We keep getting asked for replacement gripper fingers for the transfer arms on rotary PET stretch blow moulders. The fingers clip onto a preform's neck, carry it hot from the oven to the mould and let go. I want a pair for 28 mm PCO necks, about 300 pairs a year, ordered as machine sets of ten to twenty pairs. It's a mid-priced spare: cost matters, but a bent finger stops a line. We have mills, lathes, grinders and presses, plus outside casting, moulding, laser cutting, heat treatment and plating.

They grip between the support collar and the bead above it: 25.7 ±0.15 mm across, at least 2.2 mm high, bead 28 mm, collar 33 mm. Preforms weigh up to 55 g and ride 600 mm from the wheel's axis at up to 60 rpm. They mustn't tip, and finger error may put the end of a 120 mm preform out by 0.3 mm at most. The neck pushes its own way in. A spring gives 25 N at each finger's grip, and each jaw can open 15 degrees. The head has no closed stop, so empty jaws must stop within 1.5 degrees, measured between them, of holding a neck.

The fingers fit under two 22 mm wide carriers, each with one central M6 thread. When holding, the threads are 31.5 mm apart and 75.5 mm behind the neck's centre; the pivots are 97 mm behind it. Each thread sits midway in a crosswise slot 13 mm long and 2 mm deep, with a land running 17 mm further forward. The bead must ride 4.5 mm below the slot floor. With a neck held, stay within 22 mm ahead of its centre and, from 30 mm behind it forward, within 48 mm overall width. Keep a pair under 150 g. They get washed down, and a fitter may lean on a tip with 250 N; that mustn't leave a bend.

**Design reasoning**

**What loads a finger**

The preform is the small load. At 60 rpm and 600 mm radius, 55 g pulls outward with 0.055 × 0.6 × 6.28² = 1.3 N. The spring's 25 N at each grip is a moment of 25 × 0.097 = 2.4 N m at the pivot. The fitter's 250 N on a tip is the load that sizes the metal. The accuracy is set by how level the two grips stand, since any difference between them tilts the preform.

**One solid piece per side, in two hands**

A steel body with replaceable grip pads would save the body when the grip wears. But a joint between pad and body adds its own error to the height of the grip, and brings screws that can work loose. I make each finger in one piece.

One pattern that turns over to serve both sides would halve the stock list. The bead has to ride 4.5 mm below the slot floor, so a reversible root would be 4.5 + 2 + 4.5 = 11 mm thick, with a second set of precise faces. Mirrored fingers need 6.5 mm. The price is that a left can never replace a right.

The underside is one flat face, lying just above the collar. On top, a raised tab 6.5 mm thick fills the carrier's slot. Ahead of it come a 3.9 mm shank and a 4.5 mm blade. Keeping 6.5 mm throughout would add about 2.9 cm³ a finger and bring the pair to roughly 160 g, over the limit. It would also foul the carrier's front land.

**Holding a neck that varies by 0.3 mm**

A lip 2 mm thick enters the groove with 0.2 mm to spare. Its seat could match the nominal neck at 12.85 mm radius, but the smallest neck would then touch on one line each side, and the preform could tip about those two lines. I cut the seat to 12.7 mm, tighter than the smallest neck's 12.775 mm. Every neck then bears at both ends of each seat, four places in all. The seat runs from 58 degrees behind its centre to 25 degrees ahead. Its centre sits 0.2 mm beside the neck's, so the shanks are parallel on a 25.7 mm neck.

Above the lip, a rebate with a 14.6 mm wall clears the 28 mm bead by about 0.7 mm. A 0.5 mm root radius at the foot of the wall still leaves about 0.2 mm. With its edges broken, the lip has 1.6 mm of upright bearing face.

With a neck held, the throat between the noses is 21.6 mm. The front contacts lie about 25 degrees ahead of the neck's centre, where the spring gives about 24 N a side, so pulling a preform out takes roughly 2 × 24 × tan 25° = 22 N before friction, against 1.3 N from rotation. The arm's own cam motion adds to that 1.3 N by an amount I don't know, but there is plenty in hand.

**Letting the neck in and stopping the empty jaws**

Each finger has a shoulder that steps 4.4 mm inward from the shank's inner edge. With a neck held, the shoulders stand 1.2 mm apart, or about 1.0 mm on the smallest neck, so the spring always loads the neck and not the stop. Empty, they meet after 0.87 degrees of closing between the jaws, or about 1.0 degree from the largest neck. They touch 79 mm ahead of the pivots, where the spring pushes with 25 × 97 / 79 = 31 N. A stop just ahead of the tabs, about 28 mm from the pivots, would see 87 N, and the same gap would allow nearly three times the angle.

From the empty position the throat is 20 mm, so an entering neck moves each nose out by 2.9 mm. That is about 1.5 degrees of the 15 available. A sharp corner would meet the neck at 39 degrees and need about 37 N of push before friction. A 9.5 mm nose radius brings that to 29 degrees and about 26 N.

**Keeping one screw from letting the finger turn**

The grip puts 25 × 0.0755 = 1.9 N m about the screw. The tab is 21.5 mm wide and 13 mm long, a sliding fit in the slot. Its straight rear face and front step take that moment as a couple of about 90 N. The step is 2.6 mm high against a 2 mm slot, so the shank passes 0.6 mm below the carrier's land. This low stretch is 19 mm long, which leaves 2 mm beyond the land's end. The hole is 6.6 mm, medium clearance for M6.

From about 25 mm ahead of the tab's rear face the outer edge sweeps in until the waist is 16.5 mm wide. That brings the pair to 43 mm overall. The outer edge then tapers to a blunt tip.

**Steel, and the order of cutting and grinding**

Pressing down on the tip is worst where the shank leaves the tab. The lever is 87 mm and the section 21.5 × 3.9 mm, so 250 × 87 / 54.5 gives 400 MPa. The 0.5 mm root may double that to 800 MPa. Annealed 304 would take a permanent bend. I choose stainless steel 420 at 50 HRC, with a yield of about 1,350 MPa. That hardness also lets the thin lip take wear without a coating. The spring load is trivial: 25 × 69 / 300 is about 6 MPa at the same section.

At 300 pairs a year in small lots, no die or mould pays, so I mill from annealed flat bar. Tab, blade, outline, lip and hole are cut in one set-up, which keeps the seat true to the locating faces. The piece is then turned over to face the underside. The shape suits this: upright walls, open recesses and rounded inner corners.

Hardening is an air quench from 1020 °C and two tempers at 200 °C, clamped straight. Tempering between 425 and 600 °C would make this steel brittle and prone to pitting. I leave 0.3 mm on the underside, tab, blade and the ledge round the seat for grinding. The underside is ground first. Tab top and ledge follow in one holding, so the ledge lies 4.5 ±0.02 mm below the tab's top. Tumbling and passivating finish the job.

**Fitting**

There are no bought parts, wires or hoses; the screws, lock washers, spring and pivots belong to the machine. The fitter locks out the drive, cleans the slots and offers up each tab with the rebate toward the bead. He starts the screws loosely, closes the jaws on a steel neck gauge, pushes the tabs against their locating faces and tightens to about 8 N m. He then checks that the shoulders are still apart, jogs one turn and looks at the first necks for scratches.

**Check against the brief**

- Volume and lots: met by milling, with no tooling to pay off. Price: not costed.
- Neck: seat, lip and bead clearance met over 25.7 ±0.15 mm. The 0.2 mm of spare groove height is small, so the customer's neck drawing must confirm it.
- No tipping, 55 g at 60 rpm: to be tested on the machine. Four contacts stop the neck rocking about one line a side, and about 22 N keeps it in. But the 1.3 N acts at the preform's centre of mass, perhaps 50 mm below the lip, and friction at the grip must hold that 65 N mm, plus whatever the cam motion adds, or the neck tilts through its 0.2 mm of play in the groove. Before release I need the cam's acceleration from the customer, to work out whether friction can hold the sum; if it can't, the seat must reach further fore and aft.
- Preform error: lips level within 0.04 mm across 25.7 mm put a 120 mm preform out by 0.19 mm, against 0.3 mm. That leaves 0.11 mm for the seats' errors in plan, and play between tab and slot grows 75.5 / 21.5 = 3.5 times by the seat. So this isn't shown yet: tab play and the seat's place after hardening need limits that fit, then measuring. A neck that tilted through its play in the groove would add about 0.2 × 120 / 25.7 = 0.9 mm, so it also hangs on the tipping sum above.
- Self-entry: 1.5 of 15 degrees used, met. The push with friction is to be tested.
- Empty stop: about 1.0 degree at worst against 1.5, met.
- Carrier fit: met at nominal size. Tab and slot are both 13 mm long, so the tab must be toleranced to the minus side to slide in. Bead height: met if the grinding holds ±0.02 mm.
- Room: 18.2 mm ahead of the neck's centre against 22, and 43 mm wide against 48. Met.
- Mass: I book 132 g a pair against 150. About 7.6 cm³ of steel a finger works out nearer 118 g. Met.
- 250 N on a tip: about 800 MPa locally against 1,350, met on paper for the finger. The machine's M6 screw sees about 250 × 100 / 6.5 = 3.8 kN, so it must be tightened fully. The tab's root stays the weak spot, so its radius must be cut clean.
- Washdown: hardened 420 resists rust less well than softer stainless grades and depends on the low temper and passivating. To be tested with the customer's cleaner.

design.py (build123d, millimetres) builds the pieces and their assembly, and ends with product, the parts list, where each made piece names the folder of its shop programs. Its other words: bodies: what moves as one, the first standing still; joints: a tree, each at 0 in the pose drawn; after: joints that move first; loose: taken away before the rest moves; stops: copies that meet at the end of a range; order: each copy with the way it comes from, and how far; show: about six seconds of the product at work; part_of: the larger machine; yearly: how many are made in a year; spec: the ratings, loads, sizes and flows of such a product; turn: leaves its place by turning; tools: tool points with their payload.

FILE: design.py
"""Preform transfer gripper fingers: a left and a right spare for the clip gripper of a PET stretch blow moulder.

A finger's frame: x outward from the gripper's centre plane, y forward from the tab's rear face, z up from the underside.
"""

from math import asin, atan, cos, degrees, hypot, radians, sqrt, tan

from build123d import *


# Heights above the underside, which is one flat face
TAB_T = 6.5
BLADE_T = 4.5
RECESS_DEPTH = 0.6
LIP_T = 2  # ground round the seat in one holding with the tab, so that a pair's lips stand level
SHANK_T = BLADE_T - RECESS_DEPTH

# Tab and shank
INNER_X = 5
TAB_W = 21.5
TAB_L = 13
HOLE_D = 6.6  # ISO 273 medium clearance for the carrier's M6 screw
RECESS_END = 32
OUTER_X = INNER_X + TAB_W
HOLE_X = INNER_X + TAB_W / 2
HOLE_Y = TAB_L / 2

# Outer edge of the blade
SWEEP_START = 29
SWEEP_END = 44
SWEEP_R = 28
WAIST_X = 21.5
TAPER_START = 83
TAPER_ANGLE = 12.5
TAPER_R = 15
TIP_R = 0.8

# Shoulder: it meets its partner when the jaws are empty, and stays clear of it while a neck is held
SHOULDER_X = 0.6
SHOULDER_Y = 47.3
SHOULDER_ROOT_Y = 46.7
SHOULDER_ROOT_R = 3.5
HEEL_R = 0.6
LIP_TOE_R = 6
BLADE_TOE_R = 5

# Seat, nose and lip
LAND_D = 25.7  # between collar and bead of a 28 mm PCO 1810 or 1881 neck, within 0.15 either way
NECK_Y = 82
SEAT_R = 12.7  # tighter than the smallest land, so that each lip bears at both ends of its seat and the preform can't tip
SEAT_REAR = 58  # degrees of seat behind its centre
SEAT_FRONT = 25  # degrees of seat ahead of it, where the nose begins
NOSE_R = 9.5
LIP_W = 1.9  # the rebate above the lip clears the neck's 28 mm bead

# Edges
CORNER_R = 0.5
ROOT_R = 0.5
EDGE_BREAK = 0.25
HOLE_CHAMFER = 0.3  # at both mouths
LIP_BREAK = 0.15
BREAK_RUN_OUT = 2  # the shank's broken edges stop this short of the recess's walls

# The host machine's gripper head, whose two sprung carriers take the tabs
PIVOT_BEHIND = 15  # from the tabs' rear faces to the carriers' pivots
FULL_OPENING = 30  # degrees between the two jaws
GRIP_N = 25  # at each lip, from the head's closing spring
PREFORM_G = 55  # the heaviest with this neck

SPLAY = 5.1
STAGGER = 0.6
TAB_GAP = 0.2

LEFT, RIGHT = -1, 1


def polar(radius, angle):
    return Vector(radius, 0).rotate(Axis.Z, angle)


# The seat's centre lies beside the neck's, so that both ends of the seat touch the land when the shanks are parallel
NECK = Vector(0, NECK_Y)
SEAT = NECK + polar((LAND_D / 2 - SEAT_R) / cos(radians(SEAT_FRONT + SEAT_REAR) / 2), (SEAT_FRONT - SEAT_REAR) / 2)
SEAT_START = SEAT + polar(SEAT_R, -SEAT_REAR)
SEAT_END = SEAT + polar(SEAT_R, SEAT_FRONT)
NOSE = SEAT + polar(SEAT_R + NOSE_R, SEAT_FRONT)
TOE = Vector(SHOULDER_X, SEAT_START.Y - (SEAT_START.X - SHOULDER_X) / tan(radians(SEAT_REAR)))
TAPER = Vector(WAIST_X, TAPER_START)
TAPER_WAY = polar(1, 90 + TAPER_ANGLE)


def tip_point(nose_r):
    """Where the tapered outer edge meets a nose of this radius."""
    along = (NOSE - TAPER).dot(TAPER_WAY)
    return TAPER + TAPER_WAY * (along + sqrt(nose_r**2 - (NOSE - TAPER).length ** 2 + along**2))


def outline():
    """The plan of a right finger at the level of its lip."""
    tip = tip_point(NOSE_R)
    corners = [
        (TOE, LIP_TOE_R),
        ((SHOULDER_X, SHOULDER_Y), HEEL_R),
        ((INNER_X, SHOULDER_ROOT_Y), SHOULDER_ROOT_R),
        ((INNER_X, 0), CORNER_R),
        ((OUTER_X, 0), CORNER_R),
        ((OUTER_X, SWEEP_START), SWEEP_R),
        ((WAIST_X, SWEEP_END), SWEEP_R),
        (TAPER, TAPER_R),
        (tip, TIP_R),
    ]
    with BuildSketch(mode=Mode.PRIVATE) as plan:
        with BuildLine():
            Polyline(SEAT_START, *[point for point, _ in corners])
            RadiusArc(tip, SEAT_END, -NOSE_R)
            RadiusArc(SEAT_END, SEAT_START, SEAT_R)
        make_face()
        for point, radius in corners:
            fillet(plan.vertices().sort_by_distance(point)[0], radius)
    return plan.sketch


def rebate():
    """The room above the lip: its wall follows seat and nose, and runs out round the shoulder and the tip."""
    wall_r, nose_r = SEAT_R + LIP_W, NOSE_R - LIP_W
    toe = (SHOULDER_X, SEAT.Y - sqrt(wall_r**2 - (SHOULDER_X - SEAT.X) ** 2))
    seat_end = SEAT + polar(wall_r, SEAT_FRONT)
    tip = tip_point(nose_r)
    front = NOSE.Y + 2 * NOSE_R
    with BuildSketch(Plane.XY.offset(LIP_T), mode=Mode.PRIVATE) as plan:
        with BuildLine():
            RadiusArc(toe, seat_end, -wall_r)
            RadiusArc(seat_end, tip, nose_r)
            Polyline(tip, tip - TAPER_WAY * LIP_W, (OUTER_X, tip.Y), (OUTER_X, front), (-INNER_X, front),
                     (-INNER_X, SHOULDER_Y), (SHOULDER_X, SHOULDER_Y), toe)
        make_face()
        fillet(plan.vertices().sort_by_distance(toe)[0], BLADE_TOE_R)
        fillet(plan.vertices().sort_by_distance(tip)[0], TIP_R)
    return plan.sketch


def neck_edge():
    """The edge of the lip that a neck meets: the flank behind the seat, the seat and the nose."""
    return Wire(outline().edges().filter_by(lambda edge: min(edge.distance_to(SEAT_START), edge.distance_to(SEAT_END)) < 0.01))


def make_right_finger():
    with BuildPart() as finger:
        # Shank
        extrude(outline(), SHANK_T)
        chamfer(finger.edges().group_by(Axis.Z)[-1], EDGE_BREAK)
        # Blade
        with BuildSketch():
            add(outline())
            Rectangle(OUTER_X, RECESS_END - BREAK_RUN_OUT, align=Align.MIN, mode=Mode.SUBTRACT)
        extrude(amount=BLADE_T)
        # Rebate, which leaves the lip
        with BuildPart(mode=Mode.SUBTRACT) as room:
            extrude(rebate(), BLADE_T, dir=(0, 0, 1))
            fillet(room.edges().group_by(Axis.Z)[0], ROOT_R)
        chamfer(finger.edges().group_by(Axis.Z)[-1], EDGE_BREAK)
        # Broken edge of the lip
        edge = Pos(Z=LIP_T) * neck_edge()
        with BuildSketch(Plane(edge @ 0, x_dir=(0, 0, 1), z_dir=edge % 0)):
            RegularPolygon(LIP_BREAK, 4)
        sweep(path=edge, mode=Mode.SUBTRACT)
        # Raised tab
        with BuildSketch() as tab:
            with Locations((INNER_X, 0)):
                Rectangle(TAB_W, TAB_L + BREAK_RUN_OUT, align=Align.MIN)
            fillet(tab.vertices().group_by(Axis.Y)[0], CORNER_R)
        extrude(amount=TAB_T)
        # Recess across the shank; its rear wall is the step that keeps the finger from turning on its carrier
        with BuildSketch(Plane.YZ) as recess:
            with Locations((TAB_L, SHANK_T)):
                Rectangle(RECESS_END - TAB_L, TAB_T, align=Align.MIN)
            fillet(recess.vertices().group_by(Axis.Y)[0], ROOT_R)
        extrude(amount=OUTER_X, mode=Mode.SUBTRACT)
        chamfer(finger.edges().group_by(Axis.Z)[-1], EDGE_BREAK)
        chamfer(finger.edges().group_by(Axis.Z)[0], EDGE_BREAK)
        # Screw hole, chamfered at both mouths
        with Locations((HOLE_X, HOLE_Y, TAB_T)):
            Hole(HOLE_D / 2)
        chamfer(finger.edges(Select.LAST).filter_by(GeomType.CIRCLE), HOLE_CHAMFER)
    return finger.part


def make_left_finger():
    with BuildPart() as finger:
        mirror(make_right_finger(), Plane.YZ)
    return finger.part


def lying(hand):
    """A finger's place, splayed about its tab's rear inner corner."""
    return Pos(hand * TAB_GAP / 2, -hand * STAGGER / 2) * Rot(Z=-hand * SPLAY) * Pos(-hand * INNER_X, 0)


def placed(hand, x, y, z=0):
    """Where a point of that finger lies."""
    return (lying(hand) * Pos(hand * x, y, z)).position


# The host's two equal swings, seen from the right finger, are taken as one about the point between its pivots
PIVOT = placed(LEFT, 0, -PIVOT_BEHIND)
TO_CARRIER = placed(RIGHT, 0, -PIVOT_BEHIND) - PIVOT
SHOULDER_ARM = PIVOT_BEHIND + TOE.Y - LIP_TOE_R * tan(radians(SEAT_REAR / 2))
NOSE_ARM = hypot(NOSE.X, PIVOT_BEHIND + NOSE.Y)

# Angles of the jaw
HOLDING = -2 * SPLAY  # shanks parallel, both seats on the neck
SHUT = HOLDING - 2 * degrees(atan(SHOULDER_X / SHOULDER_ARM))  # empty, shoulders together: the spring's travel in hand
PASSING = HOLDING + 2 * degrees(asin((LAND_D / 2 + NOSE_R) / NOSE_ARM) - asin(NOSE.X / NOSE_ARM))  # a neck between the noses
OPEN = SHUT + FULL_OPENING

if __name__ == "__main__":
    assembly = Compound(children=[
        lying(LEFT) * make_left_finger(),  # Left finger-1
        lying(RIGHT) * make_right_finger(),  # Right finger-1
    ])

STEEL = "stainless steel 420"  # 1.4028, hardened and tempered low

product = {
    "name": "Preform transfer gripper fingers",
    "yearly": 300,
    "part_of": "transfer arm of a PET stretch blow moulder",
    "pieces": {
        "Left finger": {"folder": "left_finger", "material": STEEL, "finish": "satin stainless steel"},
        "Right finger": {"folder": "right_finger", "material": STEEL, "finish": "satin stainless steel"},
    },
    "bodies": {"right finger": ["Right finger-1"], "left finger": ["Left finger-1"]},
    "joints": [
        {"name": "jaw", "type": "turn-slide", "on": "right finger", "moves": "left finger", "loose": True,
         "at": PIVOT, "axis": TO_CARRIER.normalized(), "about": [0, 0, 1],
         "range": {"slide": [0, TO_CARRIER.length], "turn": [SHUT, OPEN]},
         "after": {"jaw.slide": TO_CARRIER.length}},
    ],
    "stops": [{"joint": "jaw.turn", "at": SHUT, "between": ["Left finger-1", "Right finger-1"]}],
    "tools": [{"on": "Right finger-1", "at": placed(RIGHT, 0, NECK_Y, LIP_T), "payload_kg": PREFORM_G / 1000}],
    "order": [  # laid side by side; the screws and lock washers that fix them are the host's
        {"put": ["Right finger-1"]},
        {"put": ["Left finger-1"], "from": [0, 0, 1], "travel": 2 * TAB_T},
    ],
    "show": [
        {"move": {"jaw.slide": TO_CARRIER.length, "jaw.turn": HOLDING}, "seconds": 1.1},  # set to the working gap
        {"move": {"jaw.turn": SHUT}, "seconds": 0.4},  # empty
        {"move": {"jaw.turn": PASSING}, "seconds": 0.7},  # a neck passes the noses
        {"move": {"jaw.turn": HOLDING}, "seconds": 0.4},  # the lips snap into its groove
        {"move": {"jaw.turn": HOLDING}, "seconds": 0.8},  # carried to the mould
        {"move": {"jaw.turn": OPEN}, "seconds": 1.3},  # released
        {"move": {"jaw.turn": SHUT}, "seconds": 1.3},
    ],
    "spec": {
        "grams": 132,
        "loads": [
            {"on": "Right finger-1", "newtons": GRIP_N, "way": polar(1, -SPLAY), "at": placed(RIGHT, SEAT.X + SEAT_R, SEAT.Y, LIP_T / 2)},
            {"on": "Left finger-1", "newtons": GRIP_N, "way": -polar(1, SPLAY), "at": placed(LEFT, SEAT.X + SEAT_R, SEAT.Y, LIP_T / 2)},
        ],
    },
}
